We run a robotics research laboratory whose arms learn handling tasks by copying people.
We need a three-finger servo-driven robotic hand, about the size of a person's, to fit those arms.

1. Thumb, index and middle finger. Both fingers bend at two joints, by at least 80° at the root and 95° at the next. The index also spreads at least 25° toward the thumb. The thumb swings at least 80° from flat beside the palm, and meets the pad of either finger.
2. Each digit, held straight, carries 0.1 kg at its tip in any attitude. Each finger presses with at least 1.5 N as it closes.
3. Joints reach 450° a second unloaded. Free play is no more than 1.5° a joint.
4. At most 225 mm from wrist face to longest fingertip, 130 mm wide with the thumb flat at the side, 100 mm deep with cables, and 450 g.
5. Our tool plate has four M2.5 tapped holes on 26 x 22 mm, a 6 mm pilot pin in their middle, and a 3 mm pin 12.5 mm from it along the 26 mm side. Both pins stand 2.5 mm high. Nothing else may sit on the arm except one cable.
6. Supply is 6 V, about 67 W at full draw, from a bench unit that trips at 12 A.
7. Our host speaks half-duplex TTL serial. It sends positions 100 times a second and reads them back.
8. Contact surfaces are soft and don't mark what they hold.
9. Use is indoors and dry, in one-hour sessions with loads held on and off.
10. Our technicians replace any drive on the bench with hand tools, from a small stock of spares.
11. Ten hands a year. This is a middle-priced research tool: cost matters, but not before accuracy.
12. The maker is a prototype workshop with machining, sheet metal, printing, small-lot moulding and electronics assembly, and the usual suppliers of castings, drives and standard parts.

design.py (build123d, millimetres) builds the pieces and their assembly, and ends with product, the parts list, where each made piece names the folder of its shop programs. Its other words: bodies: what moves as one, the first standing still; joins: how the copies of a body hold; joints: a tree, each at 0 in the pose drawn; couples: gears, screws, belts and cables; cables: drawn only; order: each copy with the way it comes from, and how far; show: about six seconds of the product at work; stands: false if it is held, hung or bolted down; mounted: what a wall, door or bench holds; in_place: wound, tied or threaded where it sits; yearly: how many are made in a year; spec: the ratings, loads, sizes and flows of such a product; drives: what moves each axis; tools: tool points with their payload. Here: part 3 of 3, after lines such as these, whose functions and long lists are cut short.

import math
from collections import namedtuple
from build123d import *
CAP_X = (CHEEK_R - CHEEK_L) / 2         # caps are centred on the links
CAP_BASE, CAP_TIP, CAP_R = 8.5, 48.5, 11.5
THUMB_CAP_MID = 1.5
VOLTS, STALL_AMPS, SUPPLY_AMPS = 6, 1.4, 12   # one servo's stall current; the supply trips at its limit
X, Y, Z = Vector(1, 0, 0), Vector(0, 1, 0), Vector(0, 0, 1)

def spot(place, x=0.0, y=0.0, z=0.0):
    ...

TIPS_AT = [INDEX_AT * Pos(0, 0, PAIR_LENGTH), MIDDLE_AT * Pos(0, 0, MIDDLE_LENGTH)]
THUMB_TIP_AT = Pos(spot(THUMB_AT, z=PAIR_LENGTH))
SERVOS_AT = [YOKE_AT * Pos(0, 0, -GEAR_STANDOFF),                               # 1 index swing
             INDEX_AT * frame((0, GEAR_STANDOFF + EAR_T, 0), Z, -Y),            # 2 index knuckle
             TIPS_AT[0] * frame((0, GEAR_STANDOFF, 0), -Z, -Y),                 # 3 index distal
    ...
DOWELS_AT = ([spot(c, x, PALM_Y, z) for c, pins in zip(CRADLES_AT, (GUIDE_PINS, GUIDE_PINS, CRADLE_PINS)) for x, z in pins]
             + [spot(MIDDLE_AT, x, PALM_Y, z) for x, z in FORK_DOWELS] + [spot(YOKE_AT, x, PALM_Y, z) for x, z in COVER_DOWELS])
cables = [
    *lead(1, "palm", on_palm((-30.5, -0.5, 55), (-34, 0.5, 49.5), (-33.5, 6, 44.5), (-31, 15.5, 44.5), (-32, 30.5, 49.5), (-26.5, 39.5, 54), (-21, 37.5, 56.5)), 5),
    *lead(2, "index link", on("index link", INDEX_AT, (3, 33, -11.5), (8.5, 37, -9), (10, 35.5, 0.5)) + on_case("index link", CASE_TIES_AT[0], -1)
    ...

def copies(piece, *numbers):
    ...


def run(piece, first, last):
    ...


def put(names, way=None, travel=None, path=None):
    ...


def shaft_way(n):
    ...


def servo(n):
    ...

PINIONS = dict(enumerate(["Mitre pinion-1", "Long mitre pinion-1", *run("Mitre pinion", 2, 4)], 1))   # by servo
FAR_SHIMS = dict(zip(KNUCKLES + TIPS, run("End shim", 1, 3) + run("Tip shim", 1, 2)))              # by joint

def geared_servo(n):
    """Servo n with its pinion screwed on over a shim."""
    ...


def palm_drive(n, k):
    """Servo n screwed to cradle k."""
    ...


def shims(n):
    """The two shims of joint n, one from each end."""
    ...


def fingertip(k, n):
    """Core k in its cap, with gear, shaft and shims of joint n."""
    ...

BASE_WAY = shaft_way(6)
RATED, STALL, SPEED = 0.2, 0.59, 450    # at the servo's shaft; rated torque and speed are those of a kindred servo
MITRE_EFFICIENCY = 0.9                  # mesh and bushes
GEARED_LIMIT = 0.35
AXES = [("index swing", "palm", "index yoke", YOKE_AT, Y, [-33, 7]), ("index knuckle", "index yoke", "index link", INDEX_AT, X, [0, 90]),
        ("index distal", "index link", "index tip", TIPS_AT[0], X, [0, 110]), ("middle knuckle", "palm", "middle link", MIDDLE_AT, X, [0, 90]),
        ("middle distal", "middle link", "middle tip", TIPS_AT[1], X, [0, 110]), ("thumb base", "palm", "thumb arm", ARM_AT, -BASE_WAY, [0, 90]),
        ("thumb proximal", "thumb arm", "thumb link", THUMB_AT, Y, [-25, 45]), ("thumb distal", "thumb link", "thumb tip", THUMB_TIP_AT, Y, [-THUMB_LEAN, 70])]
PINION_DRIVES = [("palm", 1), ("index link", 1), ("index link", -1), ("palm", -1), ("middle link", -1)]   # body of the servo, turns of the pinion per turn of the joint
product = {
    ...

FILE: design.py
    "joins": [
        # the bushes are pressed in with retaining compound, and their flanges are shut in by the joint
        *([f"Gear bush-{n}", seat, "press"] for n, seat in enumerate(("Palm-1", "Index cheek-1", "Index cheek-1", "Knuckle fork-1", "Middle cheek-1"), 1)),
        *([f"End bush-{n}", seat, "press"] for n, seat in enumerate(("Swing cover-1", "Index link-1", "Index link-1", "Knuckle fork-1", "Middle link-1"), 1)),
        # the flats of the gear hubs carry the torque; retaining compound on the flats, away from the thread, takes up their play
        *([f"Mitre gear-{n}", arm, "glue"] for n, arm in enumerate(("Swing yoke-1", "Swing yoke-1", "Fingertip core-1", "Middle link-1", "Fingertip core-2"), 1)),
        # the shafts of swing and middle knuckle go in last, so their shims, once picked, are centred on a spare shaft and stuck to the arms with retaining compound
        *([shim, arm, "glue"] for n, arm in ((1, "Swing yoke-1"), (4, "Middle link-1")) for shim in (f"Gear shim-{n}", FAR_SHIMS[n])),
        *([name, "Palm-1", "press"] for name in run("Dowel", 1, len(DOWELS_AT))),   # m6 in H7 is a transition fit; each pin is shut in by the piece above it
        *([f"Cheek dowel-{n}", link, "press"] for n, link in enumerate(["Index link-1"] * 2 + ["Middle link-1"] * 2, 1)),   # with retaining compound
        ["Finger cap-1", "Fingertip core-1", "overmould"], ["Finger cap-2", "Fingertip core-2", "overmould"], ["Thumb cap-1", "Thumb core-1", "overmould"],
        *([name, "Hub board-1", "solder"] for name in run("Bus socket", 1, 9) + ["Power inlet-1"]),
        *([f"Bus plug-{n}", f"Bus socket-{n}", "press"] for n in range(1, 10)), ["Power plug-1", "Power inlet-1", "press"],   # held by the connectors' friction
        *([name, "Hub board-1", "tie"] for name in run("Cable tie", 1, 2)),
        *([f"Lead tie-{n}", anchor, "tie"] for n, anchor in enumerate(("Palm-1", "Thumb carrier-1", "Thumb arm-1"), 1)),
        ["Case tie-1", "Servo case-2", "tie"], ["Case tie-2", "Servo case-5", "tie"],
    ],
    "joints": [
        *({"name": name, "type": "hinge", "on": on, "moves": moves, "at": list(at.position), "axis": list(axis), "range": span}
          for name, on, moves, at, axis, span in AXES),
        *({"name": f"{AXES[k][0]} pinion", "type": "hinge", "on": on, "moves": f"{AXES[k][0]} pinion", "at": list(SERVOS_AT[k].position), "axis": list(shaft_way(k + 1))}
          for k, (on, _) in enumerate(PINION_DRIVES)),
    ],
    "couples": [{"follows": f"{AXES[k][0]} pinion", "drive": AXES[k][0], "ratio": ratio, "between": [PINIONS[k + 1], f"Mitre gear-{k + 1}"]}
                for k, (_, ratio) in enumerate(PINION_DRIVES)],
    "drives": [{"joint": axis[0], "by": servo(n), "rated": round(RATED * share, 2), "peak": round(most * share, 3), "speed": SPEED, "brake": False}
               for n, (axis, (share, most)) in enumerate(zip(AXES, [(MITRE_EFFICIENCY, GEARED_LIMIT)] * len(PINION_DRIVES) + [(1, STALL)] * 3), 1)],
    "tools": [*({"on": f"Finger cap-{k}", "at": list(spot(at, CAP_X, -6, CAP_TIP - 6)), "payload_kg": 0.1} for k, at in enumerate(TIPS_AT, 1)),
              {"on": "Thumb cap-1", "at": list(spot(THUMB_TIP_AT, 6, THUMB_CAP_MID, 38)), "payload_kg": 0.1}],

    # Supply: one rail, 6 V, from a 12 A bench unit (SUPPLY_AMPS) that trips off at that current and stays off. At its plus terminal, off the hand and ahead of the whole
    # arm cable, sit a 10 A blade fuse and the latching stop switch. Two cores of 16 AWG lead from there into the hub's XT30 inlet (15 A).
    # The hand draws 8.4 A at most. A short anywhere trips the unit, or opens that fuse on a stronger source; just under the trip the cable takes 3.8 W a metre and warms by 13 K.
    # The hub's own 12 A fuse is a second line, for a lead that has none. Behind it a P-channel MOSFET blocks a reversed supply, and each servo's lead has a resettable fuse that holds 1.5 A and trips at 3 A.
    # Bus: half-duplex TTL from the host's USB adapter, by two more cores of the arm cable into hub socket 9. Each servo holds its own driver and encoder; there are no brakes or fans.
    # Leads: three wires of 26 AWG each (signal white, 6 V and ground black), 1.4 A at stall on 3 A contacts, one lead from each servo to its own hub socket.
    "cables": cables,
    # First each servo gets its address and is centred, and servos 1 to 5 have GEARED_LIMIT stored and read back; the host checks it before it switches torque on.
    # Each cross shaft is pushed in, at any turn, until its head stops on the gear's hub, and then locked. Each mesh is set in four steps:
    # 1. The gear shim (0.05 to 0.35) is picked to put the driven gear's back ARM_IN from the servo's axis.
    # 2. The end shim (0.05 to 0.35) or tip shim (0.3 to 0.7) is picked by feeler gauge to leave the joint 0.03 to 0.08 of end float.
    # 3. The pinion shim (none to 0.6) is picked by depth gauge, from the servo's ears to the pinion's back. One step changes the backlash by 0.026.
    # 4. With the finger in place and pushed toward its pinion, the servo is slid in until the backlash is gone at the tightest tooth, then 0.04 to 0.06 back by dial gauge, and read again once locked. That leaves 0.02 to 0.03. Servos 2, 3 and 5 slide in their ear holes (0.04 of backlash each way),
    #    and are locked from the back. Servos 1 and 4 stay fast in their cradles, which slide along the servo's axis on their dowels (0.15 of backlash each way),
    #    and are locked from the front by their four foot screws; these hold over 300 N by friction, against 30 N of thrust from the teeth.
    # The hub's two ties are threaded through its board before it is screwed on; the three lead ties go straight through their open saddles.
    # The fork's end bush is pressed through the empty seat opposite; its gear bush is drawn in by a screw through the bore.
    # Every screw that goes into metal takes a drop of low-strength thread locker when it is tightened for good; gears and bushes are greased.
    "order": [
        {"group": "swing drive", "steps": geared_servo(1) + palm_drive(1, 1)},
        {"group": "middle drive", "steps": geared_servo(4) + palm_drive(4, 2)},
        {"group": "base drive", "steps": [put(servo(6)), *palm_drive(6, 3), put("Servo horn-1", BASE_WAY, 8), put("Output screw-6", BASE_WAY, 10)]},
        *({"group": f"servo {n}", "steps": geared_servo(n)} for n in (2, 3, 5)),
        fingertip(1, 3), fingertip(2, 5),
        {"group": "yoke", "steps": [put("Swing yoke-1"), put("Mitre gear-1", path=[-Y * 3, -Z * 15]), put("Mitre gear-2", path=[X * 4, Z * 15]), put("Cross shaft-2", -X, 25),
                                    put("Set screw-2", Z, 8), *shims(1), *shims(2)]},
        {"group": "index cheek", "steps": [put("Index cheek-1"), put(copies("Gear bush", 2, 3), X, 10)]},
        {"group": "middle cheek", "steps": [put("Middle cheek-1"), put("Gear bush-5", X, 10)]},
        {"group": "index", "steps": [put("Index link-1"), put(copies("End bush", 2, 3) + run("Cheek dowel", 1, 2), -X, 22), put("@yoke", -X, 25), put("@tip 1", -X, 25), put("@index cheek", -X, 10),
                                     put(run("Countersunk screw", 1, 2), -X, 10), put("@servo 3", Y, 16), put("@servo 2", Y, 16),
                                     put(run("Screw M2x6", 1, 4) + run("Screw M2x4", 13, 14), Y, 30)]},
        {"group": "middle", "steps": [put("Middle link-1"), put(["End bush-5", *run("Cheek dowel", 3, 4)], -X, 22), put("Mitre gear-4", path=[X * 4, -Z * 15]), *shims(4), put("@tip 2", -X, 25),
                                      put("@middle cheek", -X, 10), put(run("Countersunk screw", 3, 4), -X, 10), put("@servo 5", Y, 16), put(run("Screw M2x6", 5, 8), Y, 30)]},
        {"group": "fork", "steps": [put("Knuckle fork-1"), put("End bush-4", path=[-X * 4, Z * 12]), put("Gear bush-4", path=[X * 4, Z * 12])]},
        {"group": "cover", "steps": [put("Swing cover-1"), put("End bush-1", Y, 22)]},
        {"group": "thumb tip", "steps": [put("Thumb core-1"), put("Thumb cap-1", Z, 30)]},   # the cap is cast in place, not pulled on
        {"group": "thumb", "steps": [put("Thumb carrier-1"), put(servo(7), -Y, 20), put(servo(8), -Y, 20), put(run("Screw M2x5", 13, 14) + run("Screw M2x6", 9, 12), -Y, 30),
                                     put(copies("Servo horn", 2, 3), Y, 8), put(copies("Output screw", 7, 8), Y, 10), put("@thumb tip", Y, 20), put("Thumb arm-1", Y, 20),
                                     put(run("Screw M2x5", 5, 12), Y, 12)]},
        {"group": "hub", "steps": [put("Hub board-1"), put(run("Bus socket", 1, 9) + ["Power inlet-1"], Y, 12)]},
        put("Palm-1"), put(run("Dowel", 1, len(DOWELS_AT)) + ["Gear bush-1"], -Y, 8),
        put("Wrist tab-1", -Z, 10), put(run("Wrist screw", 1, 2), -Y, 18),
        put("@fork", -Y, 8), put(["Screw M2x8-13", "Countersunk screw-5"], -Y, 24),
        put(["@swing drive", "@middle drive", "@base drive"], -Y, 20), put(run("Screw M2x8", 1, 12), -Y, 24),
        put("@middle", Z, 15), put("Cross shaft-4", -X, 45), put("Set screw-4", Y, 35),
        put("@index", Z, 120), put("@cover", -Y, 22), put("Cross shaft-1", Y, 50), put(run("Cover screw", 1, 2), -Y, 26), put("Set screw-1", -X, 14),
        put("@thumb", BASE_WAY, 30), put(run("Screw M2x5", 1, 4), BASE_WAY, 25),
        put(run("Hub spacer", 1, 4), Y, 25), put("@hub", Y, 25), put(run("Screw M2x8", 14, 17), Y, 25), put([*run("Bus plug", 1, 9), "Power plug-1"], Y, 15),
        put("Cable clip-1", Y, 15), put("Clip screw-1", Y, 15),
        {"put": run("Case tie", 1, 2) + run("Lead tie", 1, 3) + run("Cable tie", 1, 2), "in_place": "tied"},
    ],
    "show": [{"move": {"index swing": -25, "thumb proximal": -22, "thumb distal": -18}, "seconds": 0.8},
             {"move": {"index swing": 0, "index knuckle": 60, "index distal": 50, "thumb base": 56, "thumb proximal": 12, "thumb distal": 1}, "seconds": 1.3},
             {"move": {"index swing": -10, "index knuckle": 5, "index distal": 10}, "seconds": 0.6},
             {"move": {"middle knuckle": 78, "middle distal": 55, "thumb base": 66, "thumb proximal": 33, "thumb distal": 3}, "seconds": 1},
             {"move": {"middle knuckle": 30, "middle distal": 40, "thumb base": 20, "thumb proximal": -10}, "seconds": 0.6},
             {"move": {"index swing": 0, "index knuckle": 45, "index distal": 95, "middle knuckle": 55, "middle distal": 95, "thumb distal": 50}, "seconds": 0.8},
             {"move": {axis[0]: 0 for axis in AXES}, "seconds": 1}],
    "stands": False,
    "mounted": ["Wrist tab-1"],
    "spec": {"grams": 345, "volts": VOLTS, "watts": 67},
}
